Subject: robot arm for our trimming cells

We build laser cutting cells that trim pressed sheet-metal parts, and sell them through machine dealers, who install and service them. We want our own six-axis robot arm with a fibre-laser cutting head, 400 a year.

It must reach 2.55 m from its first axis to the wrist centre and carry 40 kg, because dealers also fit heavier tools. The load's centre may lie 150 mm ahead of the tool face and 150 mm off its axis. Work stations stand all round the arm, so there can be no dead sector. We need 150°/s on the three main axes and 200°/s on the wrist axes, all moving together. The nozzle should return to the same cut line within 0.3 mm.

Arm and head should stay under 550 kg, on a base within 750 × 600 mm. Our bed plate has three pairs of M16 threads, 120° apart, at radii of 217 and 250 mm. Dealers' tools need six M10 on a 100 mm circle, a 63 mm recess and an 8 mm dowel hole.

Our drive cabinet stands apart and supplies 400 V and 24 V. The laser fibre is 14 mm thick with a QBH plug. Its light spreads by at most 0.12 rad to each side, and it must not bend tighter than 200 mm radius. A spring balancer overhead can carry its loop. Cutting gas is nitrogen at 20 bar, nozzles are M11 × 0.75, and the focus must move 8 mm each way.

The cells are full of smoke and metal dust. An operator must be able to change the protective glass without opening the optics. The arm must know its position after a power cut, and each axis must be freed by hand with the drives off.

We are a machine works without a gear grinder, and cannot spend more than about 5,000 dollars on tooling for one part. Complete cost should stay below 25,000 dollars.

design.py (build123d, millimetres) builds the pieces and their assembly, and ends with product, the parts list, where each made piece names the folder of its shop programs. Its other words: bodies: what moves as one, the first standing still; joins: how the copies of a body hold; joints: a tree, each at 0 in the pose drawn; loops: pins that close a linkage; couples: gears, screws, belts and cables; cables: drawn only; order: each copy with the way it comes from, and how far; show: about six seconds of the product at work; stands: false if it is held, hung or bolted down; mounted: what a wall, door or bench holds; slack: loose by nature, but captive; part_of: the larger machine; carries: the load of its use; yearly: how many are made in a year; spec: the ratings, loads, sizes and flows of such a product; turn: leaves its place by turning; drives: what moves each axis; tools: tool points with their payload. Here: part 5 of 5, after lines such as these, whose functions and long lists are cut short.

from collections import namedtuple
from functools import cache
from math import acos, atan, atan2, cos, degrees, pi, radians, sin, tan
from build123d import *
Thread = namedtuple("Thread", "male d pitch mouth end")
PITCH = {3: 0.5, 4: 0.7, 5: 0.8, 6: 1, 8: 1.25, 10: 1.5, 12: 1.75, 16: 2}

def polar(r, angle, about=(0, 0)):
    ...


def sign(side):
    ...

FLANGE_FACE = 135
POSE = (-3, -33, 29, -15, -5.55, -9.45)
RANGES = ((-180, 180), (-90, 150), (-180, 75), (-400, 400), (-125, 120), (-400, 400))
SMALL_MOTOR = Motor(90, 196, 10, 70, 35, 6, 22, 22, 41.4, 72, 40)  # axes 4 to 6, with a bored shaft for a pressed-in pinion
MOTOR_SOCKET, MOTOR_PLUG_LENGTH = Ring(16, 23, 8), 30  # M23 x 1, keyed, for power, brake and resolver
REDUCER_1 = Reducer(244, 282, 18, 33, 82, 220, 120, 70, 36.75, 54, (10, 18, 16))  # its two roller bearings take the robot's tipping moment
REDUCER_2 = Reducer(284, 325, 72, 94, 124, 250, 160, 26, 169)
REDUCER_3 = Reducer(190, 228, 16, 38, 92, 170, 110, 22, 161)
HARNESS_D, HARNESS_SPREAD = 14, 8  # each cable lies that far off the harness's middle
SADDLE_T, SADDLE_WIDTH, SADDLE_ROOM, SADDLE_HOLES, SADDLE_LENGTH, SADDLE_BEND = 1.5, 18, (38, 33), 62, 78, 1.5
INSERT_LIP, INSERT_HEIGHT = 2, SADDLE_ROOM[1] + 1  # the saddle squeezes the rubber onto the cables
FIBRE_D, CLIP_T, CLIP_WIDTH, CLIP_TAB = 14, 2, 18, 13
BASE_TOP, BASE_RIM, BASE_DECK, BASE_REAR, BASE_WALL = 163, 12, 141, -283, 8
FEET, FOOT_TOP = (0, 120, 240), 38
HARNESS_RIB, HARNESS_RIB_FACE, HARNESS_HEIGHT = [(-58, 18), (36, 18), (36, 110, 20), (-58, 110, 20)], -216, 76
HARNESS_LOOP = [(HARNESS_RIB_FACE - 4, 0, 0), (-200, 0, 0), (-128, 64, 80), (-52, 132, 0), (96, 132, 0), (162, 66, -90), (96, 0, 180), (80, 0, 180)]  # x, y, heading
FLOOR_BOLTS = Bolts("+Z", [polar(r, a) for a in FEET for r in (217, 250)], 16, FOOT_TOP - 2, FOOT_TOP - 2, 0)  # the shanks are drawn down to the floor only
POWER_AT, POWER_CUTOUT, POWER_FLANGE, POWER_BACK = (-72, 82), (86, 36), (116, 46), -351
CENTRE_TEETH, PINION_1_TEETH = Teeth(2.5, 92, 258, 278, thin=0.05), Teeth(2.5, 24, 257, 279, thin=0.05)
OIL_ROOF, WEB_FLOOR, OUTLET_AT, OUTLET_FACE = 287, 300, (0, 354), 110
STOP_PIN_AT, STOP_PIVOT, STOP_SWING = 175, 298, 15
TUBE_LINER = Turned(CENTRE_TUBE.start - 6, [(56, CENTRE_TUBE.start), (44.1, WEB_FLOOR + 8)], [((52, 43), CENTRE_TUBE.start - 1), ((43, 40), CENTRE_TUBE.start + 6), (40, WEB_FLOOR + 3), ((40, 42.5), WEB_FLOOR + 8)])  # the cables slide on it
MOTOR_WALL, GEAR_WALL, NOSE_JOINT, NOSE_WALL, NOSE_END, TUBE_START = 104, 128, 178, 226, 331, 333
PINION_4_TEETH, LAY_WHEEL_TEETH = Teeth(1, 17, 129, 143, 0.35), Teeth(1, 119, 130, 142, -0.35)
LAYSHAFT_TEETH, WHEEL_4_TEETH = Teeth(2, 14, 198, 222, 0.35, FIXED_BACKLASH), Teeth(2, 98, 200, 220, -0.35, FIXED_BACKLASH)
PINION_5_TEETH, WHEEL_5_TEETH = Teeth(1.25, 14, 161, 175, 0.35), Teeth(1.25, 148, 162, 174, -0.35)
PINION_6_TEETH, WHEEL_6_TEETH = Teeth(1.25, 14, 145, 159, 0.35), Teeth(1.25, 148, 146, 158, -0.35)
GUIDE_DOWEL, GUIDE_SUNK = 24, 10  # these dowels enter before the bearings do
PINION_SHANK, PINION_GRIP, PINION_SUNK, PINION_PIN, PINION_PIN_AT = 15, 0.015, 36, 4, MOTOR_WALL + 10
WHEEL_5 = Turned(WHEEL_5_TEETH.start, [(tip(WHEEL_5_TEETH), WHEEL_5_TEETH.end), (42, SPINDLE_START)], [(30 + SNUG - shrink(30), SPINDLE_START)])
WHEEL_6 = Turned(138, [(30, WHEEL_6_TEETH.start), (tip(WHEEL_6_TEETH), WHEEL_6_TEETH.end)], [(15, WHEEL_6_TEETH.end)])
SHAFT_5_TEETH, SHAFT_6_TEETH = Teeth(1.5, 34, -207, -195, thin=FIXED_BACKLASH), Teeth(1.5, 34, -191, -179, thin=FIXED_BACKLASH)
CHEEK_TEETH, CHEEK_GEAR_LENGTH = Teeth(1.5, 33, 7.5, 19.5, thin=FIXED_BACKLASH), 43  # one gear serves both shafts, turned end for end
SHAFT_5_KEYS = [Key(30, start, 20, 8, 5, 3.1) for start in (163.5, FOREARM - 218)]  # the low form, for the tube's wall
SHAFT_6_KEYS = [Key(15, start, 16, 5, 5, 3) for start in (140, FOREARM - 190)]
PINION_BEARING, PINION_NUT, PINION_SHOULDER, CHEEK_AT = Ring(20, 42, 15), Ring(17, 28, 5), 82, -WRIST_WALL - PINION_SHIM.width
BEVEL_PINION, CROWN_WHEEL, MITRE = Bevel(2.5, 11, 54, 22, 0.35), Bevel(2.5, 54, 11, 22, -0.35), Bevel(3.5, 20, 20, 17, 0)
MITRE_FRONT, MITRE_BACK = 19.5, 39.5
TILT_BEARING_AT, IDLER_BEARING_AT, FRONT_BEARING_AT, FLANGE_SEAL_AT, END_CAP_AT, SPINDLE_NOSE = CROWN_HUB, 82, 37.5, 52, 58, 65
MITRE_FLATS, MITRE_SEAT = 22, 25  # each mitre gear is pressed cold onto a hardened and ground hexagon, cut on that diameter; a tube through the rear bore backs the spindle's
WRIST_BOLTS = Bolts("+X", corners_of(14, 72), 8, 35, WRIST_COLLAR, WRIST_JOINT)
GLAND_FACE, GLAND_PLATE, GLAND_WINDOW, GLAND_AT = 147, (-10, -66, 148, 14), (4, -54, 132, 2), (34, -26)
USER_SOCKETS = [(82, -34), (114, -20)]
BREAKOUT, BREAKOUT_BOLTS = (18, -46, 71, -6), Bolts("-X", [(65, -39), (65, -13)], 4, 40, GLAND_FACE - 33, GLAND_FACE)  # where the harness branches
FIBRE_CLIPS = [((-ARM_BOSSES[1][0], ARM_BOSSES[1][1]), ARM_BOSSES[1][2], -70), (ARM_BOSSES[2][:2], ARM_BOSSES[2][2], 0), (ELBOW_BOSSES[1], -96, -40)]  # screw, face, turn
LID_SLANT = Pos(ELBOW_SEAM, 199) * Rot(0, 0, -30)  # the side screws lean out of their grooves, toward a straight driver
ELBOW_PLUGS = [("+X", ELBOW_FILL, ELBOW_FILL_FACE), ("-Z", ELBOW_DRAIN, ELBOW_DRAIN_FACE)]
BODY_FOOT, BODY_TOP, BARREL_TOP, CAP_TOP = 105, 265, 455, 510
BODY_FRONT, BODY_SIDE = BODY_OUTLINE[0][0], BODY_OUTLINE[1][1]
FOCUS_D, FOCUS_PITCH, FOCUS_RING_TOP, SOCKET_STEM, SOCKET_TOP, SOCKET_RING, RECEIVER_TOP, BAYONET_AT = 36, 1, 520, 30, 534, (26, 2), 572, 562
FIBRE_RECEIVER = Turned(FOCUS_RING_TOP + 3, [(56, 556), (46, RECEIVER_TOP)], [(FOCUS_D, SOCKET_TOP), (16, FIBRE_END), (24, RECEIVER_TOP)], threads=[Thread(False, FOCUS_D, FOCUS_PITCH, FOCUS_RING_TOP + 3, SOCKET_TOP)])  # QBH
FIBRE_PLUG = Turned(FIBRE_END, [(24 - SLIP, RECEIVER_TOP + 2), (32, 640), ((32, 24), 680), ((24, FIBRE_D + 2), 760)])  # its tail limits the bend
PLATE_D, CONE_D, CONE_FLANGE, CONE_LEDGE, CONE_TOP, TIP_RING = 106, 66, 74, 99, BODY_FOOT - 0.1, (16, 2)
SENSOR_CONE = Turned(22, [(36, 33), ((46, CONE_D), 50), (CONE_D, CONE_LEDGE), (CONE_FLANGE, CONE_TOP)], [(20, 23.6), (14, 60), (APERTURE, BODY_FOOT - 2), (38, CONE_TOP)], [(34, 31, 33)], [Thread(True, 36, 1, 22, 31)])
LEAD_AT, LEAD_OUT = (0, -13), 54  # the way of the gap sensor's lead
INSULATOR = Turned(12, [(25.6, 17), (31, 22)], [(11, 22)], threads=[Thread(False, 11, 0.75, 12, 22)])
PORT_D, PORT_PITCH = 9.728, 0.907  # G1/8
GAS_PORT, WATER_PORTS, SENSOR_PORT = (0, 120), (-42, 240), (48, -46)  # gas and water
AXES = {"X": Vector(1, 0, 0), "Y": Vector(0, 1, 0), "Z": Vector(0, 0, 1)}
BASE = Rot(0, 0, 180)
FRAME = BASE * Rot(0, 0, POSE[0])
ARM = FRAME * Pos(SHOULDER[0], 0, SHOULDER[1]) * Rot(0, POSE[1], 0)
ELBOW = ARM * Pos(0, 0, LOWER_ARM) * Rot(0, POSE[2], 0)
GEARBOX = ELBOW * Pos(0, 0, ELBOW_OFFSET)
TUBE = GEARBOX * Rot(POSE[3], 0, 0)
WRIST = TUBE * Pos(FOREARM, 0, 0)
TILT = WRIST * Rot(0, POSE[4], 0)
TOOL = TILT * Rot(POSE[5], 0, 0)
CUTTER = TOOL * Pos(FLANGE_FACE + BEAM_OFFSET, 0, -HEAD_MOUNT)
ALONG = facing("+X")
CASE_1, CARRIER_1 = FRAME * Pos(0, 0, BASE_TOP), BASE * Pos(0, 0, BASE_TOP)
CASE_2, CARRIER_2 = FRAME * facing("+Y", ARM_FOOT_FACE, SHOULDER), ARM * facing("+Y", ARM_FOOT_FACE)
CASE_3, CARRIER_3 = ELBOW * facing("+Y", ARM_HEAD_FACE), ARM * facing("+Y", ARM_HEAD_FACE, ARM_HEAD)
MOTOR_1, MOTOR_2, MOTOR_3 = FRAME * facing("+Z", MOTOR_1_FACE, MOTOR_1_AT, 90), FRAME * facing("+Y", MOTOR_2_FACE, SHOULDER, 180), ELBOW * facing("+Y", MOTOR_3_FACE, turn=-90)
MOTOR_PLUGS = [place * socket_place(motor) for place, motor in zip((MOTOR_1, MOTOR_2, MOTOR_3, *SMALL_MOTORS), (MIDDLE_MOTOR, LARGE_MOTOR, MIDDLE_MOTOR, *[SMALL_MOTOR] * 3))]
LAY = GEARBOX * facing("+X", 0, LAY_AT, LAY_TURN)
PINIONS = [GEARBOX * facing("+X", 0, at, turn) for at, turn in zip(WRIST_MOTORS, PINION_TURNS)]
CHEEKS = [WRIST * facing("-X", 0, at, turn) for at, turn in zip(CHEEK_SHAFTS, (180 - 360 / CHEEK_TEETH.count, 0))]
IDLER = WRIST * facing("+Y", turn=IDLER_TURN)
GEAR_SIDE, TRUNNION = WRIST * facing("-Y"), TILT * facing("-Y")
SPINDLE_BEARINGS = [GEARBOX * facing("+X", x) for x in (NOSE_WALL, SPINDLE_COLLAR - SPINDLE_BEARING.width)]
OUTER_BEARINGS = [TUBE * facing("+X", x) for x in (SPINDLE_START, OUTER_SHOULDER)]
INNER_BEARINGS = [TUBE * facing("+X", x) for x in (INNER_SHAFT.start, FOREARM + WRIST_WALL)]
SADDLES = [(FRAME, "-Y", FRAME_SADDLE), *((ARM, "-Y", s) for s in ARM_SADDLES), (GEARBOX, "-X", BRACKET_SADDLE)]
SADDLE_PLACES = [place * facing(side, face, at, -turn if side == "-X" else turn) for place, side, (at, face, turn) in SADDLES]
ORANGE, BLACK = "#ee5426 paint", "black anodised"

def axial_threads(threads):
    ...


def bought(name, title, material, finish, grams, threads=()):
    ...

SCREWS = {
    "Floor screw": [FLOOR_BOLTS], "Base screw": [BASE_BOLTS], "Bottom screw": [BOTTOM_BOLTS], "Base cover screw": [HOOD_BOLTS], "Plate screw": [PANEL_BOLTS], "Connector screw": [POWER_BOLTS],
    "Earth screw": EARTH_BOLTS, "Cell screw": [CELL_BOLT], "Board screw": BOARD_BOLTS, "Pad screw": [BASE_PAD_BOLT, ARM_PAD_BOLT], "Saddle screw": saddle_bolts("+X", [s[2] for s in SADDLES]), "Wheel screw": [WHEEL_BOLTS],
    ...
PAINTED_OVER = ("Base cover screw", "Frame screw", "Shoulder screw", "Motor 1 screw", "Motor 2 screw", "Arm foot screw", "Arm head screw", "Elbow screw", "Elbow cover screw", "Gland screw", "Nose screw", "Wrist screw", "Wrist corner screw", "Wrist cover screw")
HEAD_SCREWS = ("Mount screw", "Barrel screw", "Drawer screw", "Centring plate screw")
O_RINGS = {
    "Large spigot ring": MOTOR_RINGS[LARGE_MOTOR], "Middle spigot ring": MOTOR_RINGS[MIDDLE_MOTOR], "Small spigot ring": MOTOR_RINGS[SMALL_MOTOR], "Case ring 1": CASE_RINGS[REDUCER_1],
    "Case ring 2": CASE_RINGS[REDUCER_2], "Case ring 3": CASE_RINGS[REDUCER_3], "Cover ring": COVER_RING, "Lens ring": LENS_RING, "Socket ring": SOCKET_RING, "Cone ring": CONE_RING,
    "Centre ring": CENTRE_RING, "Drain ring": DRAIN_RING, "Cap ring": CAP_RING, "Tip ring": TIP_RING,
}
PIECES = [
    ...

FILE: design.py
    bought("Backup cell", "primary lithium cell size D, 3.6 V 17 Ah, with fuse and lead", "steel", "white plastic", 100),
    *[bought(name, f"slit rubber {kind} for {count} cables of {HARNESS_D} mm", "rubber NBR", "black rubber", grams)
      for name, kind, count, grams in (("Harness grommet", "strain relief grommet", 4, 20), ("Elbow grommet", "strain relief grommet", 2, 25), ("Saddle insert", "clamp insert", 2, 27))],
    bought("Hose fitting", "push-in fitting G1/8, 6 mm tube, 25 bar", "brass", "nickel", 14, axial_threads([Thread(True, PORT_D, PORT_PITCH, 0, -6)])),
    bought("Focusing lens", "fused silica lens 50 mm, f 200 mm, coated for 1070 nm", "glass", "clear", 22), bought("Collimating lens", "fused silica lens 50 mm, f 100 mm, coated for 1070 nm", "glass", "clear", 27),
    bought("Protective window", "fused silica window 37 x 7", "glass", "clear", 17), bought("Insulator", "ceramic nozzle holder 31 mm, M11, with contact pin", "ceramic", "white plastic", 18, axial_threads(INSULATOR.threads)),
    bought("Cell clip", "nylon loop clip 33 mm for an M4 screw", "PA6", "black plastic", 5), bought("Fibre clip", "cushioned loop clip 14 mm for an M8 screw", "steel", "zinc steel", 14),
    *[bought(name, "QBH fibre coupling with bayonet, locking sleeve, dust seal, bend limiter and the contacts of the fibre's interlock", "stainless steel", "stainless steel", grams, threads)
      for name, grams, threads in (("Fibre receiver", 560, axial_threads(FIBRE_RECEIVER.threads)), ("Fibre plug", 450, ()))],
    {"Dowel": {"bought": "ISO2338 6x16"}, "Guide dowel": {"bought": f"ISO2338 6x{GUIDE_DOWEL}"}, "Tool dowel": {"bought": "ISO2338 8x20"}}, bought("Cross pin", f"slotted spring pin {PINION_PIN} x {SMALL_MOTOR.shaft}, ISO 8752", "spring steel", "blackened steel", 1.3),
    {name: {"bought": f"ORING {bore}x{cord}"} for name, (bore, cord) in O_RINGS.items()},
    {name: {"bought": f"{b.kind} M{b.d}x{b.length}", "finish": ORANGE if name in PAINTED_OVER else "blackened steel" if b.d >= 10 or name in HEAD_SCREWS else "zinc steel"} for name, (b, *_) in SCREWS.items() if b is not FLOOR_BOLTS},
    {"Floor screw": {"bought": "anchor screw M16 with hexagon socket head", "material": "steel", "finish": "blackened steel", "grams": 125, "hosted": True, "threads": axial_threads([Thread(True, FLOOR_BOLTS.d, PITCH[FLOOR_BOLTS.d], 0, -FLOOR_BOLTS.length)])}},
]


def some(name, *numbers):
    return [f"{name}-{n}" for n in numbers]


def every(*names):
    """All copies of these screws, or the one copy of other pieces."""
    return [copy for name in names for copy in some(name, *range(1, 1 + (sum(len(b.at) for b in SCREWS[name]) if name in SCREWS else 1)))]


def stator(size, n):
    return [f"{size} motor {part}-{n}" for part in ("housing", "cover", "stator", "brake", "resolver", "seal")]


def rotor(size, n):
    return [f"{size} motor rotor-{n}", *some(f"{size} motor bearing", 2 * n - 1, 2 * n)]


def carrier(n):
    return [f"Reducer {n} carrier-1", *some(f"Reducer {n} disc", 1, 2), *some(f"Reducer {n} crank", 1, 2, 3), *some(f"Reducer {n} bearing", 1, 2)]


def bearing(name, n=1):
    return [f"{name} bearing inner-{n}", f"{name} bearing outer-{n}"]


def saddle_clamp(n):
    return [f"Saddle-{n}", f"Saddle insert-{n}", *some("Saddle screw", 2 * n - 1, 2 * n)]


def spot(place, *xyz):
    return [round(v, 4) for v in (place * Pos(*xyz)).position]


def heading(place, way):
    way = AXES[way[1]] * sign(way) if isinstance(way, str) else Vector(way).normalized()
    return [round(v, 7) for v in (place * Pos(way)).position - place.position]


def key_middle(key):
    return key.shaft / 2, 0, key.start + key.length / 2


def hinge(name, on, moves, place, axis, number=None):
    travel = {"range": [end - POSE[number - 1] for end in RANGES[number - 1]]} if number else {}
    return {"name": name, "type": "hinge", "on": on, "moves": moves, "at": spot(place, 0, 0, 0), "axis": heading(place, axis), **travel}


def mesh(follows, drive, ratio, follower, driver, **more):
    return {"follows": follows, "drive": drive, "ratio": ratio, "between": [follower, driver], **more}


def put(copies, place=None, side=None, travel=60):
    step = {"put": [copies] if isinstance(copies, str) else copies}
    return {**step, "from": heading(place, side), "travel": travel} if side else step


def drive_in(name, place, *numbers, side=None, travel=None):
    b = SCREWS[name][0]
    return put(some(name, *numbers) or every(name), place, side or b.side, travel or b.length + 15)


def sidle_in(copies, place, *moves):
    return {"put": copies, "path": [[travel * v for v in heading(place, way)] for way, travel in moves]}


def group(name, *steps):
    return {"group": name, "steps": list(steps)}


def clamp_steps(n):
    place, side, _ = SADDLES[n - 1]
    return put(f"Saddle insert-{n}", place, side, 40), put(f"Saddle-{n}", place, side, 40), drive_in("Saddle screw", place, 2 * n - 1, 2 * n, side=side)


def input_steps(n, size, copy, place):
    return group(f"motor {n}", put(stator(size, copy) + rotor(size, copy)), put(f"{size} spigot ring-{copy}", place, "-Z"), put(f"Reducer {n} input-1", place, "-Z"), drive_in("Input screw", place, n - 1))


def cable(d, *runs, finish="black rubber", aside=(0, 0, 0)):
    """runs: (body, place, points ...); a point may end in the cable's direction there."""
    marks = [(body, place, p) for body, place, *points in runs for p in points]
    spots = [Vector(spot(place, *(Vector(p[:3]) + Vector(aside)))) for _, place, p in marks]
    ways = [heading(place, p[3]) if p[3:] else list((spots[min(k + 1, len(spots) - 1)] - spots[max(k - 1, 0)]).normalized()) for k, (_, place, p) in enumerate(marks)]
    return {"d": d, "finish": finish, "through": [[body, list(at), way] for (body, _, _), at, way in zip(marks, spots, ways)]}


def in_clip(n):
    (x, z), face, turn = FIBRE_CLIPS[n]
    x, z = polar(FIBRE_D / 2 + CLIP_TAB, turn, (x, z))
    return x, face - FIBRE_D / 2 - CLIP_T, z, (-sin(radians(turn)), 0, cos(radians(turn)))


def in_saddle(body, n, k):
    return body, SADDLE_PLACES[n], *[(k * HARNESS_SPREAD, way * (SADDLE_WIDTH / 2 + INSERT_LIP), INSERT_HEIGHT / 2, "+Y") for way in (-1, 1)]


def through_axis_1(left, up, start):
    """From the base's grommet, round a loop in the base and up the liner to the frame's grommet: a metre of cable that is free to twist."""
    u, v, bend = left * HARNESS_SPREAD, up * HARNESS_SPREAD, 50
    loop = [(*polar(-u, a + 90, (x, y)), HARNESS_HEIGHT - v, (*polar(1, a), 0)) for x, y, a in HARNESS_LOOP]
    return (("base", BASE, start, *loop, (-v, u, TUBE_LINER.start, "+Z")),
            ("frame", FRAME, (-v, u, OUTLET_AT[1] - bend, "+Z"), *[(-v, y, OUTLET_AT[1] - u, "+Y") for y in (bend, OUTLET_FACE + 4)]))


def in_plug(body, n):
    return body, MOTOR_PLUGS[n - 1], (0, 0, MOTOR_PLUG_LENGTH, "-Z"), (0, 0, 12, "-Z")


def motor_cable(n, k, *way):
    return cable(HARNESS_D, *through_axis_1(k, -1, (POWER_BACK, -52 - 8 * k, 90, "+X")), ("frame", FRAME, *way), in_plug("frame", n))


def arm_cable(k, start):
    """To the elbow, for power (k = -1) or signals (k = 1): round the back of the frame, along the lower arm, and in loops over axes 2 and 3."""
    return cable(HARNESS_D, *through_axis_1(k, 1, start),
                 ("frame", FRAME, (-52, 188, 338 - 8 * k), (-124 + 3 * k, 152 - 3 * k, 268 - 7 * k), (-160 + 7 * k, 72 - 3 * k, 226 - 3 * k), (-174 + 8 * k, 0, 222, "-Y"), (-125 + 4 * k, -125 + 4 * k, 214 - 6 * k), (-34, -172, 208 - 8 * k, "+X")),
                 in_saddle("frame", 0, k), ("frame", FRAME, (95 + 7 * k, -215, 335 - 4 * k)),
                 ("lower arm", ARM, (-20 + 8 * k, -292, -40), (8 * k, -284, 65)), in_saddle("lower arm", 1, k),
                 ("lower arm", ARM, (8 * k, -243, 345), (8 * k, -280, 760), (-28 + 8 * k, -283, 900)), in_saddle("lower arm", 2, k), ("lower arm", ARM, (38 + 7 * k, -314, 1040 - 5 * k)),
                 ("elbow", ELBOW, (108 + 5 * k, -322, 58 - 6 * k), (196 + 3 * k, -212, 102 - 7 * k)), in_saddle("elbow", 3, -k),
                 ("elbow", ELBOW, (238, 14 - 3 * k, 4 - 8 * k), (162, 34, -26 - 8 * k, "-X"), (GLAND_FACE - 11, 34, -26 - 8 * k, "-X")))


def elbow_lead(n, start, *way):
    """From the breakout to a motor's plug, with power, brake and resolver."""
    return cable(9, ("elbow", ELBOW, (BREAKOUT_BOLTS.head, *start, "-X"), *way), in_plug("elbow", n), finish="orange rubber")


def wire(d, finish, *points):
    return cable(d, ("base", BASE, *points), finish=finish)


# Rails, all fused in the controller's cabinet, whose two-channel stop circuit cuts the drives, the brakes' lifting rail and the laser:
#   400 V three-phase from six drives, by the power connector: motor 1 and motor 3 10 A (27 A peak) on 2.5 mm2, motor 2 23 A (60 A peak) on 4 mm2, motors 4 to 6 3 A (8 A peak) on 1 mm2.
#     At full joint speed motors 1 to 3 turn at 4110, 4930 and 4700 rpm against 273, 337 and 312 V; such moves last under two seconds, and draw on the peak torque.
#   24 V 4 A lifting rail, by the power connector to the brake release board, and through the rest contact of its button to each brake; a 24 V clamp lets the brakes close quickly.
#   24 V 4 A release rail, live only while the cabinet's key switch stands at brake release, with the drives off, and backed by a 24 V 7 A h battery in the cabinet: it reaches a brake only through the contact of its button, under the guard, held down.
#   24 V 0.2 A and the serial line, by the upper signal socket to the measuring board, which reads each of the six resolvers 8000 times a second.
#     Without 24 V the 3.6 V cell feeds its processor and its exciter, which go on counting turns in short bursts.
#   Motors 1 and 2 each have one cable for power, brake and resolver. Motors 3 to 6 share a power cable and a signal cable up to the breakout in the elbow. Each motor has a keyed plug, and in the base the cables end in the power connector and the board's keyed sockets.
#   The user's signals run from the lower signal socket, over the measuring board and in the signal cable, to the two sockets of the elbow. The head's gap sensor, gas and water are plugged in at the cell.
#   The laser's interlock loop runs in the fibre's jacket, and is closed by the receiver only while the plug is locked.
#   Protective earth: from the power connector to a screw each on the connector plate and the base, and by a core of each power cable to the motors' housings on frame and elbow.
CABLES = [
    motor_cable(1, -1, (-16, 168, 382), (-84, 190, 402), (-130, 190, 446), (-143, 162, 493)),
    motor_cable(2, 1, (6, 186, 358), (-22, 236, 400), (-30, 274, 468)),
    arm_cable(-1, (POWER_BACK, -76, 74, "+X")),
    arm_cable(1, (-306, 20, 69, "+X")),
    elbow_lead(3, (56, -26), (84, 86, -14), (86, 140, 50), (76, 164, 118), (36, 171, 146, "-X")),
    elbow_lead(4, (48, -13), (82, 68, 14), (82, 132, 56), (50, 148, 108), (-22, 148, 126, "-X")),
    elbow_lead(5, (36, -13), (84, 26, 20), (72, 6, 100), (6, -4, 142), (-47, 12, 148)),
    elbow_lead(6, (25, -15), (86, 2, 10), (74, -10, 70), (24, -21, 108), (-33, -35, 118, "-X")),
    *[cable(4, ("elbow", ELBOW, (BREAKOUT_BOLTS.head, 84 - y / 2, -40, "-X"), (92, 42 + y / 4, -52, "+Y"), (GLAND_FACE, y, z, "+X")), finish="grey rubber") for y, z in USER_SOCKETS],
    wire(4, "red rubber", (POWER_BACK, -100, 92, "+X"), (-314, -88, 108), (-336, -66, 123, "-X")),
    wire(6, "red rubber", (-336, -42, 123, "+X"), (-312, -52, 106), (POWER_BACK, -66, 92, "-X")),
    wire(3, "#7fb800 rubber", (POWER_BACK, -108, 76, "+X"), (-330, -118, 104), (-365, -115, 130, "-X")),
    wire(3, "#7fb800 rubber", (POWER_BACK, -100, 72, "+X"), (-318, -84, 58), (BASE_REAR - 1, -105, 50, "+X")),
    wire(4, "grey rubber", (-363, 24, 68, "+X"), (-335, 0, 72), (-312, -20, 74, "+X"), (-288, -8, 80, "+Y"), (-306, 6, 83, "-X")),
    wire(4, "grey rubber", (-363, 24, 98, "+X"), (-335, 0, 96), (-312, -18, 96, "+X"), (-288, -2, 104, "+Y"), (-306, 16, 110, "-X")),
    wire(3, "red rubber", (-349, 86, 114, "+Z"), (-338, 112, 134), (-314, 144, 130, "+X"), (-294, 130, 122, "-Y"), (-306, 122, 112, "-X")),
    wire(6, "green rubber", (-306, 60, 144, "+X"), (-274, 10, 130), (-300, -34, 100, "-X"), (POWER_BACK, -40, 92, "-X")),
    cable(1.2, ("tool", CUTTER, (*LEAD_AT, SENSOR_CONE.start, "+Z"), (*LEAD_AT, LEAD_OUT - 5, "+Z"), (0, LEAD_AT[1] - 5, LEAD_OUT, "-Y"), (0, -CONE_D / 2, LEAD_OUT, "-Y"), (28, -58, 66),
                (*SENSOR_PORT, BODY_FOOT, "+Z"), (*SENSOR_PORT, BODY_TOP - 8, "+Z"))),
    # From the elbow's clip to the plug the fibre is 2600 long: the whole range of axis 5 takes 2450 with no bend under 200 in radius. The cell's spring balancer carries the loop's crest
    # While the fibre is fitted, the cell's program keeps axes 1, 4 and 6 from winding it up.
    cable(FIBRE_D, ("base", BASE, (-520, -200, 7, "-X"), (-700, -200, 16), (-810, -200, 62), (-862, -200, 182), (-752, -220, 367)),
          ("lower arm", ARM, (-288, -262, 519), in_clip(0), (50, -285, 680), in_clip(1), (35, -350, 985)),
          ("elbow", ELBOW, (-45, -320, 20), (-40, -190, 180), in_clip(2), (190, -105, 380), (325, -100, 480), (475, -100, 545), (625, -100, 605),
           (800, -135, 725), (905, -185, 900), (1005, -180, 1095), (1135, -90, 1235), (1285, 55, 1265), (1410, 195, 1160)),
          ("tool", CUTTER, (70, -80, 1170), (35, -5, 970), (0, 0, FIBRE_PLUG.outside[-1][1], "-Z")), finish="#eede3a rubber"),
]

product = {
    "name": "Six-axis laser cutting robot",
    "yearly": 400,
    # Oil, the plugs' sealing washers, and the liquid gasket under the gearbox nose, forearm tube, elbow cover and the three plates are not drawn
    # Screws in turning pieces, the pivot screw, the bearing cap and the slotted nuts are set with thread locker, which is not listed as a join
    # The screws of reducers, crown wheels and flanges are of class 12.9
    "pieces": {name: entry for entries in PIECES for name, entry in entries.items()},
    # A reducer's discs, cranks and bearings go with its carrier, a motor's bearings with its rotor, and balls and rollers, but for the layshaft's rollers, with their inner ring
    "bodies": {
        "base": ["Base-1"],
        "frame": [*every("Frame", "Frame screw", "Reducer 1 case", "Case ring 1", "Pivot screw", "Motor 1 screw", "Motor 2 screw", "Reducer 2 case", "Case ring 2", "Shoulder screw", "Large spigot ring", "Middle spigot ring", "Centre seal"),
                  *stator("Middle", 1), *stator("Large", 1), *some("Oil plug", 1, 2, 3, 8), *some("Motor plug", 1, 2), "Harness grommet-2", *saddle_clamp(1)],
        "stop pin": ["Stop pin-1"],
        "centre wheel": every("Centre wheel", "Wheel screw", "Reducer 1 input"),
        "rotor 1": rotor("Middle", 1) + every("Axis 1 pinion", "Pinion washer", "Pinion screw"),
        "lower arm": [*every("Lower arm", "Arm foot screw", "Arm head screw", "Damper screw"), *carrier(2), *carrier(3), *some("Damper", 1, 2, 3, 4), *some("Damper sleeve", 1, 2, 3, 4), "Cable pad-2", "Pad sleeve-2", "Pad screw-2", *saddle_clamp(2), *saddle_clamp(3),
                      *some("Fibre clip", 1, 2), *some("Clip screw", 1, 2)],
        "rotor 2": rotor("Large", 1) + ["Reducer 2 input-1", "Input screw-1"],
        "elbow": [*every("Elbow housing", "Elbow cover", "Elbow cover screw", "Reducer 3 case", "Case ring 3", "Elbow screw", "Motor 3 screw", "Gland plate", "Gland screw", "Wrist motor screw", "Gearbox nose", "Nose screw", "Harness bracket", "Bracket screw", "Forearm seal"),
                  *stator("Middle", 2), *stator("Small", 1), *stator("Small", 2), *stator("Small", 3), "Middle spigot ring-2", *some("Small spigot ring", 1, 2, 3), "Elbow grommet-1", *some("Signal socket", 3, 4), *some("Guide dowel", 1, 2), *some("Oil plug", 4, 5, 10, 11, 12),
                  *every("Harness breakout", "Breakout screw"), *some("Motor plug", 3, 4, 5, 6),
                  *saddle_clamp(4), "Fibre clip-3", "Clip screw-3", "Lay bearing outer-1", "Lay roller bearing outer-1", *some("Forearm bearing outer", 1, 2), "Inner shaft bearing outer-1"],
        "rotor 3": rotor("Middle", 2) + ["Reducer 3 input-1", "Input screw-2"],
        "layshaft": every("Layshaft", "Lay wheel", "Lay key", "Lay bearing inner", "Lay roller bearing inner"),
        **{f"rotor {n + 3}": rotor("Small", n) + [f"Axis {n + 3} pinion-1", f"Cross pin-{n}"] for n in (1, 2, 3)},
        "forearm": [*every("Forearm tube", "Forearm spindle", "Forearm spacer", "Axis 4 wheel", "Spindle key", "Spindle nut", "Tube screw", "Shaft keeper", "Shaft keeper screw", "Wrist housing", "Wrist screw", "Wrist corner screw", "Wave washer", "Keeper screw", "Wrist cover", "Cover ring", "Wrist cover screw", "Bearing cap", "Cap ring", "Support cap",
                           "Tilt bearing outer", "Idler bearing outer"), *some("Forearm bearing inner", 1, 2), *some("Outer shaft bearing outer", 1, 2), "Inner shaft bearing outer-2", *some("Guide dowel", 3, 4), *some("Oil plug", 6, 7),
                    *some("Pinion bearing outer", 1, 2, 3, 4), *some("Keeper plate", 1, 2), *some("Pinion shim", 1, 2), *some("Outer shaft seal", 1, 2), *some("Tilt seal", 1, 2)],
        "wheel 5": ["Axis 5 wheel-1"],
        "wheel 6": ["Axis 6 wheel-1"],
        "outer shaft": [*every("Outer shaft", "Outer shaft gear", "Inner shaft seal"), *some("Shaft bush", 1, 2), *some("Shaft key", 1, 2), *some("Outer shaft circlip", 1, 2), *some("Outer shaft bearing inner", 1, 2)],
        "inner shaft": [*every("Inner shaft", "Inner shaft gear", "Inner shaft circlip"), *some("Inner shaft key", 1, 2), *some("Inner shaft bearing inner", 1, 2)],
        **{f"pinion {n + 4}": [f"Bevel pinion-{n}", f"Pinion sleeve-{n}", f"Cheek gear-{n}", f"Pinion nut-{n}", f"Cheek key-{n}", *some("Pinion bearing inner", 2 * n - 1, 2 * n)] for n in (1, 2)},
        "tilt": [*every("Tilting body", "Crown wheel", "Crown shim", "Tilt bearing inner", "Tilt circlip", "Support bearing outer", "Front bearing outer", "Rear bearing outer", "Flange seal", "End cap"), *some("Crown screw", *range(1, 9))],
        "idler": [*every("Idler shaft", "Idler bearing inner", "Support bearing inner", "Idler circlip", "Mitre shim"), "Crown wheel-2", "Crown shim-2", *some("Crown screw", *range(9, 17))],
        "mitre": ["Mitre gear-1"],
        "tool": [*every("Flange spindle", "Front bearing inner", "Rear bearing inner", "Flange nut", "Tool flange", "Flange screw", "Head adapter", "Adapter screw", "Tool dowel", "Head barrel", "Mount screw", "Stop ring", "Head body", "Head cap", "Barrel screw",
                        "Focusing lens", "Collimating lens", "Drawer screw", "Fibre socket", "Fibre plug", "Fibre screw", "Centring plate", "Centring plate screw", "Centring screw", "Set screw", "Sensor cone", "Cone ring", "Tip ring", "Insulator", "Lock ring", "Nozzle",
                        "Focus ring", "Socket ring", "Fibre receiver", "Spindle shim"),
                 "Mitre gear-2", "Mitre shim-2", *some("Dowel", 1, 2, 3, 4), *some("Lens ring", 1, 2), *some("Window drawer", 1, 2), *some("Protective window", 1, 2), *some("Window ring", 1, 2), *some("Drawer seal", 1, 2), *some("Hose fitting", 1, 2, 3), "Signal socket-5"],
    },
    "joins": [
        *[[ring, seat, "press"] for name, n, shaft, housing in (
            ("Lay", 1, "Layshaft-1", None), ("Lay roller", 1, "Layshaft-1", "Gearbox nose-1"), ("Forearm", 1, "Forearm spindle-1", "Gearbox nose-1"), ("Forearm", 2, "Forearm spindle-1", "Gearbox nose-1"),
            ("Outer shaft", 1, "Outer shaft-1", None), ("Outer shaft", 2, "Outer shaft-1", "Forearm tube-1"), ("Inner shaft", 1, "Inner shaft-1", None), ("Inner shaft", 2, "Inner shaft-1", None),
            *(("Pinion", n, f"Bevel pinion-{(n + 1) // 2}", "Wrist housing-1") for n in (1, 2, 3, 4)), ("Tilt", 1, "Tilting body-1", "Wrist cover-1"), ("Idler", 1, "Idler shaft-1", "Wrist housing-1"),
            ("Support", 1, "Idler shaft-1", None), ("Front", 1, "Flange spindle-1", "Tilting body-1"), ("Rear", 1, "Flange spindle-1", "Tilting body-1")) for ring, seat in zip(bearing(name, n), (shaft, housing)) if seat],  # None: the outer ring slides
        *[[piece, seat, "press"] for seat, pieces in {
            "Base-1": ["Harness grommet-1"], "Frame-1": ["Centre seal-1", "Harness grommet-2"], "Gland plate-1": ["Elbow grommet-1"],
            "Centre tube-1": ["Tube liner-1"], "Forearm spindle-1": ["Axis 4 wheel-1", "Outer shaft seal-1"], "Gearbox nose-1": ["Forearm seal-1"], "Elbow housing-1": some("Guide dowel", 1, 2),
            "Forearm tube-1": [*some("Guide dowel", 3, 4), "Outer shaft seal-2"], "Flange spindle-1": [*some("Dowel", 1, 2, 3, 4), "Mitre gear-2"], "Tool flange-1": ["Tool dowel-1"],
            "Wrist housing-1": ["Tilt seal-1", "Tilt seal-2", "Support cap-1"], "Tilting body-1": ["Flange seal-1", "End cap-1"], "Layshaft-1": ["Lay wheel-1"], "Outer shaft-1": ["Outer shaft gear-1", "Inner shaft seal-1", *some("Shaft bush", 1, 2)],
            "Inner shaft-1": ["Inner shaft gear-1"], "Head barrel-1": ["Stop ring-1"], **{seat: [f"Cross pin-{n}"] for n in (1, 2, 3) for seat in (f"Small motor rotor-{n}", f"Axis {n + 3} pinion-1")}}.items() for piece in pieces],
        *[[f"{piece}-{n}", f"{seat}-{n}", "press"] for piece, seat, count in (("Damper sleeve", "Damper", 4), ("Pad sleeve", "Cable pad", 2), ("Cheek gear", "Bevel pinion", 2), ("Window ring", "Window drawer", 2)) for n in range(1, count + 1)],
        *[[f"Axis {n + 3} pinion-1", f"Small motor rotor-{n}", "press"] for n in (1, 2, 3)],
        ["Cell clip-1", "Backup cell-1", "clamp"],
        *[[f"Case ring {n}-1", f"Reducer {n} case-1", "press"] for n in (1, 2, 3)],  # these O-rings are stretched into their grooves
        *[[button, "Brake release board-1", "solder"] for button in some("Brake button", *range(1, 7))],
    ],
    "joints": [
        hinge("axis 1", "base", "frame", CASE_1, "+Z", 1), hinge("axis 2", "frame", "lower arm", CASE_2, "+Z", 2), hinge("axis 3", "lower arm", "elbow", CASE_3, "+Z", 3),
        hinge("axis 4", "elbow", "forearm", SPINDLE_BEARINGS[1], "+Z", 4), hinge("axis 5", "forearm", "tilt", WRIST, "+Y", 5), hinge("axis 6", "tilt", "tool", TILT, "+X", 6),
        {**hinge("stop pin", "frame", "stop pin", FRAME * Pos(STOP_PIN_AT, 0, STOP_PIVOT), "+X"), "range": [-STOP_SWING, STOP_SWING], "slack": True},  # it hangs, and the base's lug swings it aside, so that axis 1 reaches 180 degrees each way
        hinge("centre wheel", "frame", "centre wheel", FRAME * Pos(0, 0, CENTRE_TEETH.start), "+Z"), hinge("motor 1", "frame", "rotor 1", MOTOR_1, "+Z"), hinge("motor 2", "frame", "rotor 2", MOTOR_2, "+Z"),
        hinge("motor 3", "elbow", "rotor 3", MOTOR_3, "+Z"), hinge("layshaft", "elbow", "layshaft", LAY * Pos(0, 0, NOSE_JOINT), "+Z"),
        *[hinge(f"motor {n}", "elbow", f"rotor {n}", place * Pos(0, 0, MOTOR_WALL), "+Z") for n, place in zip((4, 5, 6), PINIONS)],
        hinge("wheel 5", "elbow", "wheel 5", GEARBOX * Pos(WHEEL_5.start, 0, 0), "+X"), hinge("wheel 6", "elbow", "wheel 6", GEARBOX * Pos(WHEEL_6.start, 0, 0), "+X"),
        hinge("outer shaft", "forearm", "outer shaft", OUTER_BEARINGS[1], "+Z"), hinge("inner shaft", "forearm", "inner shaft", INNER_BEARINGS[1], "+Z"),
        *[hinge(f"pinion {n}", "forearm", f"pinion {n}", place * Pos(0, 0, PINION_SHOULDER), "-Z") for n, place in zip((5, 6), CHEEKS)],
        hinge("idler", "forearm", "idler", IDLER * Pos(0, 0, IDLER_BEARING_AT), "+Z"), hinge("mitre", "tilt", "mitre", IDLER * Pos(0, 0, MITRE_BACK), "+Z"),
    ],
    "couples": [
        mesh("centre wheel", "axis 1", REDUCER_1.ratio, "Reducer 1 input-1", "Reducer 1 carrier-1", unit=True),
        mesh("motor 1", "centre wheel", -CENTRE_TEETH.count / PINION_1_TEETH.count, "Axis 1 pinion-1", "Centre wheel-1"),
        mesh("motor 2", "axis 2", REDUCER_2.ratio, "Reducer 2 input-1", "Reducer 2 carrier-1", unit=True),
        mesh("motor 3", "axis 3", -REDUCER_3.ratio, "Reducer 3 input-1", "Reducer 3 carrier-1", unit=True),
        mesh("layshaft", "axis 4", -WHEEL_4_TEETH.count / LAYSHAFT_TEETH.count, "Layshaft-1", "Axis 4 wheel-1"),
        mesh("motor 4", "layshaft", -LAY_WHEEL_TEETH.count / PINION_4_TEETH.count, "Axis 4 pinion-1", "Lay wheel-1"),
        mesh("pinion 5", "axis 5", -CROWN_WHEEL.count / BEVEL_PINION.count, "Bevel pinion-1", "Crown wheel-1"),
        mesh("outer shaft", "pinion 5", -CHEEK_TEETH.count / SHAFT_5_TEETH.count, "Outer shaft gear-1", "Cheek gear-1"),
        mesh("motor 5", "wheel 5", -WHEEL_5_TEETH.count / PINION_5_TEETH.count, "Axis 5 pinion-1", "Axis 5 wheel-1"),
        mesh("mitre", "axis 6", 1, "Mitre gear-1", "Mitre gear-2"),
        mesh("pinion 6", "idler", CROWN_WHEEL.count / BEVEL_PINION.count, "Bevel pinion-2", "Crown wheel-2"),
        mesh("inner shaft", "pinion 6", -CHEEK_TEETH.count / SHAFT_6_TEETH.count, "Inner shaft gear-1", "Cheek gear-2"),
        mesh("motor 6", "wheel 6", -WHEEL_6_TEETH.count / PINION_6_TEETH.count, "Axis 6 pinion-1", "Axis 6 wheel-1"),
    ],
    # Motor 5 turns with axis 4 too, and motor 6 with axes 4 and 5.
    "loops": [{"between": pair, "at": spot(place, *at), "axis": heading(place, "+Z")} for pair, place, at in (
        (["wheel 5", "outer shaft"], TUBE * ALONG, key_middle(SHAFT_5_KEYS[0])), (["idler", "mitre"], IDLER, (MITRE_SEAT / 2 - 1, 0, MITRE_BACK - 10)), (["wheel 6", "inner shaft"], TUBE * ALONG, key_middle(SHAFT_6_KEYS[0])))],
    "drives": [{"joint": f"axis {n}", "by": [f"{size} motor stator-{copy}", f"{size} motor rotor-{copy}"], "rated": rated, "peak": peak, "speed": speed, "brake": True, **({"with": f"axis {n - 1}"} if n > 4 else {})}
               for n, size, copy, rated, peak, speed in ((1, "Middle", 1, 1300, 2900, 175), (2, "Large", 1, 3700, 9200, 175), (3, "Middle", 2, 1500, 3700, 175),
                                                         (4, "Small", 1, 175, 420, 250), (5, "Small", 2, 175, 400, 250), (6, "Small", 3, 80, 200, 360))],
    "tools": [{"on": "Tool flange-1", "at": spot(TOOL, FLANGE_FACE, 0, 0), "payload_kg": 40}],
    "cables": CABLES,
    # The cup and cone of a tapered bearing go in one after the other, and the harness is threaded downward before its contacts are fitted and its grommets and saddles close
    "order": [
        group("centre tube", put("Centre tube-1"), put("Centre ring-1", BASE, "+Z", 140), put("Tube liner-1", BASE, "-Z", 160)),
        group("base", put("Base-1"), put("Drain ring-1", BASE, "+Z"), put("Oil plug-9", BASE, "+X", 20)),
        group("gearbox 1", put(["Reducer 1 case-1", "Reducer 1 input-1", *carrier(1)]), put("Case ring 1-1", FRAME, "+Z"), put("Centre wheel-1", FRAME, "+Z"), drive_in("Wheel screw", FRAME),
              put("@centre tube", BASE, "-Z", 160), drive_in("Centre tube screw", BASE)),
        group("stand", put("Frame-1"), put("Centre seal-1", FRAME, "-Z", 130), put("@gearbox 1", FRAME, "-Z", 130), drive_in("Frame screw", FRAME), put("Stop pin-1", FRAME, "-Z", 100), put("Pivot screw-1", FRAME, "+X", 130),
              put("@base", BASE, "-Z"), drive_in("Base screw", BASE, travel=200), put("Bottom plate-1", BASE, "-Z"), drive_in("Bottom screw", BASE)),
        put("@stand"), *[sidle_in(some("Floor screw", 2 * k + 1, 2 * k + 2), BASE, ("+Z", 70), ((*polar(1, a), 0), 300)) for k, a in enumerate(FEET)],
        group("motor 1", put(stator("Middle", 1) + rotor("Middle", 1)), put("Middle spigot ring-1", FRAME, "-Z"), put("Axis 1 pinion-1", FRAME, "-Z"), put("Pinion washer-1", FRAME, "-Z"), drive_in("Pinion screw", FRAME)),
        put("@motor 1", FRAME, "+Z", 100), drive_in("Motor 1 screw", FRAME),
        group("gearbox 2", put(["Reducer 2 case-1", *carrier(2)]), put("Case ring 2-1", FRAME, "+Y")), put("@gearbox 2", FRAME, "-Y", 150), drive_in("Shoulder screw", FRAME),
        input_steps(2, "Large", 1, MOTOR_2), put("@motor 2", FRAME, "+Y", 100), drive_in("Motor 2 screw", FRAME), put(some("Oil plug", 1, 2, 3), FRAME, "+Y", 20), put("Oil plug-8", FRAME, "+Z", 20),
        group("lower arm", put("Lower arm-1"), put(some("Damper", 1, 2, 3, 4), ARM, "+Y"), put(some("Damper sleeve", 1, 2, 3, 4), ARM, "+Y"), drive_in("Damper screw", ARM),
              put("Cable pad-2", ARM, "+X"), put("Pad sleeve-2", ARM, "+X"), drive_in("Pad screw", ARM, 2, side="+X")),
        put("@lower arm", ARM, "-Y"), drive_in("Arm foot screw", ARM),

        group("gearbox 3", put(["Reducer 3 case-1", *carrier(3)]), put("Case ring 3-1", ELBOW, "+Y")), input_steps(3, "Middle", 2, MOTOR_3),
        group("elbow", put("Elbow housing-1"), put("@gearbox 3", ELBOW, "-Y", 90), drive_in("Elbow screw", ELBOW), put("@motor 3", ELBOW, "+Y", 320), drive_in("Motor 3 screw", ELBOW), put(some("Guide dowel", 1, 2), ELBOW, "+X"),
              *[put(f"Oil plug-{n}", ELBOW, side, 20) for n, (side, _, _) in enumerate(ELBOW_PLUGS, 10)]),
        put("@elbow", ELBOW, "+Y", 80), drive_in("Arm head screw", ARM),

        group("outer shaft", put("Outer shaft-1"), put("Shaft bush-1", TUBE, "-X"), put("Shaft bush-2", TUBE, "+X")),
        group("inner shaft", put("Inner shaft-1"), put("Inner shaft key-2", TUBE, "+Y"), put("Inner shaft gear-1", TUBE, "+X"), put(bearing("Inner shaft", 2), TUBE, "+X")),
        group("layshaft", put("Layshaft-1"), put("Lay key-1", LAY, "+X"), put("Lay wheel-1", LAY, "-Z"), put(bearing("Lay"), LAY, "-Z"), put("Lay roller bearing inner-1", LAY, "+Z")),
        group("nose", put("Gearbox nose-1"), put(bearing("Forearm", 2), TUBE, "+X"), put("Forearm seal-1", TUBE, "+X"), put("Lay roller bearing outer-1", TUBE, "-X", 80)),
        group("tube unit", put("Forearm tube-1"), put("Forearm spindle-1", TUBE, "-X"), drive_in("Tube screw", TUBE), put("@nose", TUBE, "-X", 170), put("Forearm spacer-1", TUBE, "-X", 170), put(bearing("Forearm", 1), TUBE, "-X", 150),
              sidle_in(["Spindle key-1"], TUBE, ("+Y", 10), ("-X", 120)), put("Axis 4 wheel-1", TUBE, "-X", 120), put("Spindle nut-1", TUBE, "-X", 100),
              put("@outer shaft", TUBE, "+X", 940), put("Outer shaft seal-2", TUBE, "+X", 70), put(bearing("Outer shaft", 2), TUBE, "+X"), put("Shaft keeper-1", TUBE, "+X"), drive_in("Shaft keeper screw", TUBE),
              put("Outer shaft seal-1", TUBE, "-X", 100), put(bearing("Outer shaft", 1), TUBE, "-X", 100),
              *[sidle_in([f"Shaft key-{n}"], TUBE, ("+Y", 10), (end, 80)) for n, end in ((1, "-X"), (2, "+X"))], put("Outer shaft gear-1", TUBE, "+X"), put("Outer shaft circlip-2", TUBE, "+X"), put("Axis 5 wheel-1", TUBE, "-X", 80), put("Outer shaft circlip-1", TUBE, "-X"),
              put("@inner shaft", TUBE, "+X", 980), put("Inner shaft seal-1", TUBE, "-X"), put("Inner shaft key-1", TUBE, "+Y", 10), put("Axis 6 wheel-1", TUBE, "-X"), put("Inner shaft circlip-1", TUBE, "-X"), put(bearing("Inner shaft", 1), TUBE, "-X"),
              put("@layshaft", TUBE, "-X", 130), put(some("Guide dowel", 3, 4), TUBE, "+X")),
        put("@tube unit", TUBE, "+X", 90), drive_in("Nose screw", GEARBOX), put(some("Oil plug", 4, 5, 12), GEARBOX, "+X", 20),
        *[step for n, place in enumerate(PINIONS, 1) for step in (
            # The pinion is pressed in while the motor's rear cover is off, with the anvil on the far end of the rotor's shaft.
            group(f"motor {n + 3}", put([copy for copy in stator("Small", n) if "cover" not in copy] + rotor("Small", n)), put(f"Axis {n + 3} pinion-1", place, "+Z"), put(f"Cross pin-{n}", place, "+X"),
                  put(f"Small motor cover-{n}", place, "-Z"), put(f"Small spigot ring-{n}", place, "+Z")),
            put(f"@motor {n + 3}", GEARBOX, "-X", 300), drive_in("Wrist motor screw", GEARBOX, *range(4 * n - 3, 4 * n + 1)))],

        group("flange spindle", put("Flange spindle-1"), put(bearing("Front"), TOOL, "-X", 130), put("Mitre shim-2", TOOL, "-X")),
        group("tilt", put("Tilting body-1"), sidle_in(["Mitre gear-2"], TILT, ("+X", 32), ("+Y", 100)), put("@flange spindle", TILT, "+X", 150), put("Spindle shim-1", TILT, "-X"), put(bearing("Rear"), TILT, "-X"),
              put("Flange nut-1", TILT, "-X"), put("End cap-1", TILT, "-X"), put("Flange seal-1", TILT, "+X")),
        group("idler", put("Idler shaft-1"), put("Crown shim-2", IDLER, "+Z"), put("Crown wheel-2", IDLER, "+Z"), drive_in("Crown screw", IDLER, *range(9, 17)), put(bearing("Idler"), IDLER, "+Z"), put(bearing("Support"), IDLER, "-Z"),
              put("Mitre shim-1", IDLER, "-Z"), put("Mitre gear-1", IDLER, "-Z"), put("Idler circlip-1", IDLER, "-Z")),
        *[group(f"pinion {n + 4}", put(f"Bevel pinion-{n}"), put(bearing("Pinion", 2 * n - 1), WRIST, "-X", 160), put(f"Pinion sleeve-{n}", WRIST, "-X", 150), put(bearing("Pinion", 2 * n), WRIST, "-X", 80), put(f"Cheek key-{n}", place, "+X"))
          for n, place in enumerate(CHEEKS, 1)],
        group("wrist cover", put("Wrist cover-1"), put("Cover ring-1", WRIST, "+Y")),
        group("wrist", put("Wrist housing-1"), put("@idler", WRIST, "-Y", 230), sidle_in(["Tilt seal-2"], WRIST, ("-Y", 30), ("+X", 200)), put("@tilt", WRIST, "-Y", 180), put("Tilt seal-1", WRIST, "-Y", 100),
              put("@pinion 5", WRIST, "-X", 170), put("@pinion 6", WRIST, "-X", 170), put("Crown shim-1", WRIST, "-Y"), put("Crown wheel-1", WRIST, "-Y"), drive_in("Crown screw", TRUNNION, *range(1, 9), travel=60),
              put("@wrist cover", WRIST, "-Y"), drive_in("Wrist cover screw", WRIST), put(bearing("Tilt"), WRIST, "-Y"), put("Tilt circlip-1", WRIST, "-Y"), put("Cap ring-1", WRIST, "-Y"), put("Bearing cap-1", WRIST, "-Y"), put("Support cap-1", WRIST, "+Y"),
              put(some("Pinion shim", 1, 2), WRIST, "-X"), put(some("Keeper plate", 1, 2), WRIST, "-X"), drive_in("Keeper screw", WRIST), put(some("Cheek gear", 1, 2), WRIST, "-X"), put(some("Pinion nut", 1, 2), WRIST, "-X"),
              put("Wave washer-1", WRIST, "-X"), put(some("Oil plug", 6, 7), WRIST, "+Y", 20)),
        put("@wrist", WRIST, "+X", 80), *[drive_in("Wrist corner screw", WRIST, n, travel=200) for n in (1, 2, 3, 4)], *[sidle_in([copy], WRIST, ("+X", 37), ((0, 0, z), 60)) for copy, (_, z) in zip(every("Wrist screw"), WRIST_BOLTS.at)],
        put(some("Dowel", 1, 2, 3, 4), TOOL, "+X"), put("Tool flange-1", TOOL, "+X"), drive_in("Flange screw", TOOL * ALONG),

        group("gland plate", put("Gland plate-1"), put("Elbow grommet-1", ELBOW, "+X"), put(some("Signal socket", 3, 4), ELBOW, "+X"), put("Harness breakout-1", ELBOW, "-X"), drive_in("Breakout screw", ELBOW)),
        put("@gland plate", ELBOW, "+X", 45), drive_in("Gland screw", ELBOW), *[put(f"Motor plug-{n}", place, "+Z", 10) for n, place in enumerate(MOTOR_PLUGS, 1)],
        put("Elbow cover-1", ELBOW, "-X", 300), drive_in("Elbow cover screw", ELBOW * LID_SLANT, 1, 2, 3, 4, travel=120), drive_in("Elbow cover screw", ELBOW, 5, 6),
        group("bracket", put("Harness bracket-1"), *clamp_steps(4)), put("@bracket", ELBOW, "+X", 20), drive_in("Bracket screw", GEARBOX), *[step for n in (1, 2, 3) for step in clamp_steps(n)],
        put("Harness grommet-1", BASE, "-X", 100), put("Harness grommet-2", FRAME, "+Y"), put("Earth terminal-2", BASE, "-X", 100), put("Earth washer-2", BASE, "-X", 100), drive_in("Earth screw", BASE, 2, side="-X", travel=100),
        put("Cable pad-1", BASE, "+Z"), put("Pad sleeve-1", BASE, "+Z"), drive_in("Pad screw", BASE, 1),
        group("cell", put("Backup cell-1"), put("Cell clip-1", BASE, "+Z")), group("brake board", put("Brake release board-1"), put(some("Brake button", *range(1, 7)), BASE, "-X")),
        group("connector plate", put("Connector plate-1"), put("Power connector-1", BASE, "-X"), drive_in("Connector screw", BASE), put(some("Signal socket", 1, 2), BASE, "-X"), put(some("Socket nut", 1, 2), BASE, "+X"), put("Earth terminal-1", BASE, "+X"), put("Earth washer-1", BASE, "+X"), drive_in("Earth screw", BASE, 1),
              put("@cell", BASE, "+X"), drive_in("Cell screw", BASE), put(some("Short standoff", 1, 2, 3, 4) + some("Long standoff", 1, 2, 3, 4), BASE, "+X"),
              put("@brake board", BASE, "+X"), drive_in("Board screw", BASE, 1, 2, 3, 4), put("Measuring board-1", BASE, "+X"), drive_in("Board screw", BASE, 5, 6, 7, 8)),
        put("Base gasket-1", BASE, "-X"), put("Base cover-1", BASE, "-X"), drive_in("Base cover screw", BASE), put("@connector plate", BASE, "-X", 100), drive_in("Plate screw", BASE),
        put("Guard gasket-1", BASE, "-X"), put("Button guard-1", BASE, "-X"), put(some("Guard screw", 1, 2, 3), BASE, "-X"),

        put("Tool dowel-1", TOOL, "+X"), put("Head adapter-1", TOOL, "+X"), drive_in("Adapter screw", TOOL * ALONG),
        *[group(f"drawer {n}", put(f"Window drawer-{n}"), put(f"Protective window-{n}", CUTTER, "-Z"), put(f"Window ring-{n}", CUTTER, "-Z"), put(f"Drawer seal-{n}", CUTTER, "-X", 110)) for n in (1, 2)],
        group("socket", put("Fibre socket-1"), put("Socket ring-1", CUTTER, "-Z"), put("Focus ring-1", CUTTER, "+Z"), put("Fibre receiver-1", CUTTER, "+Z")),
        group("barrel", put("Head barrel-1"), put("Stop ring-1", CUTTER, "-Z", 180), put("Collimating lens-1", CUTTER, "+Z"), put("Lens ring-2", CUTTER, "+Z"), put("Head cap-1", CUTTER, "+Z"),
              drive_in("Barrel screw", CUTTER, 5, 6, 7, 8, side="+Z"), put("@socket", CUTTER, "+Z"), drive_in("Fibre screw", CUTTER)),
        group("tip", put("Centring plate-1"), put("Sensor cone-1", CUTTER, "+Z", 100), put("Cone ring-1", CUTTER, "+Z"), put("Tip ring-1", CUTTER, "-Z"), put("Insulator-1", CUTTER, "-Z"), put("Lock ring-1", CUTTER, "-Z"), put("Nozzle-1", CUTTER, "-Z")),
        group("head", put("Head body-1"), put("Focusing lens-1", CUTTER, "+Z", 70), put("Lens ring-1", CUTTER, "+Z", 70), put("Signal socket-5", CUTTER, "+Z"), put("@barrel", CUTTER, "+Z", 70), drive_in("Barrel screw", CUTTER, 1, 2, 3, 4, travel=190),
              put("@drawer 1", CUTTER, "+X", 100), put("@drawer 2", CUTTER, "+X", 100), drive_in("Drawer screw", CUTTER), put("@tip", CUTTER, "-Z"), drive_in("Centring plate screw", CUTTER),
              *[drive_in(name, CUTTER, n, side=b.side) for name in ("Centring screw", "Set screw") for n, b in enumerate(SCREWS[name], 1)], put(some("Hose fitting", 1, 2), CUTTER, "-Y"), put("Hose fitting-3", CUTTER, "-X")),
        put("@head", CUTTER, "+X"), drive_in("Mount screw", CUTTER), {**put("Fibre plug-1", CUTTER, "+Z"), "turn": {"at": spot(CUTTER, 0, 0, BAYONET_AT), "axis": heading(CUTTER, "+Z"), "angle": 90}},
        put(some("Fibre clip", 1, 2, 3), ARM, "-Y"), drive_in("Clip screw", ARM),
    ],
    "show": [
        {"move": dict(zip((f"axis {n}" for n in range(1, 7)), angles)), "seconds": seconds} for *angles, seconds in (
            (-70, 60, -20, 15, -30, 9, 1.3), (-50, 62, -22, 45, -36, -36, 0.9), (-50, 78, -46, 15, -42, 9, 0.9), (-70, 78, -46, -15, -28, 54, 0.9), (-70, 60, -20, 15, -14, 9, 0.9), (112, 30, -10, 15, -10, 9, 1.7), (0, 0, 0, 0, 0, 0, 1.2))
    ],
    "stands": False,
    "mounted": ["Base-1"],  # it is held by the six floor screws
    "part_of": "laser cutting cell",  # the floor screws go into its bed plate
    "carries": [{"on": ["Tool flange-1"], "newtons": 400}],
    "spec": {
        "grams": 479000,  # the arm's 465 kg, and an estimate of 14 kg for the head
        "volts": 400, "watts": 1500,
        "mates": [["Tool flange-1", "PCD 100"]],
        "flows": [{"of": "nitrogen", "bar": 20, "in": spot(CUTTER, 0, -BODY_SIDE - 16, GAS_PORT[1]), "out": spot(CUTTER, 0, 0, 1), "bore": 1.5}],
    },
}
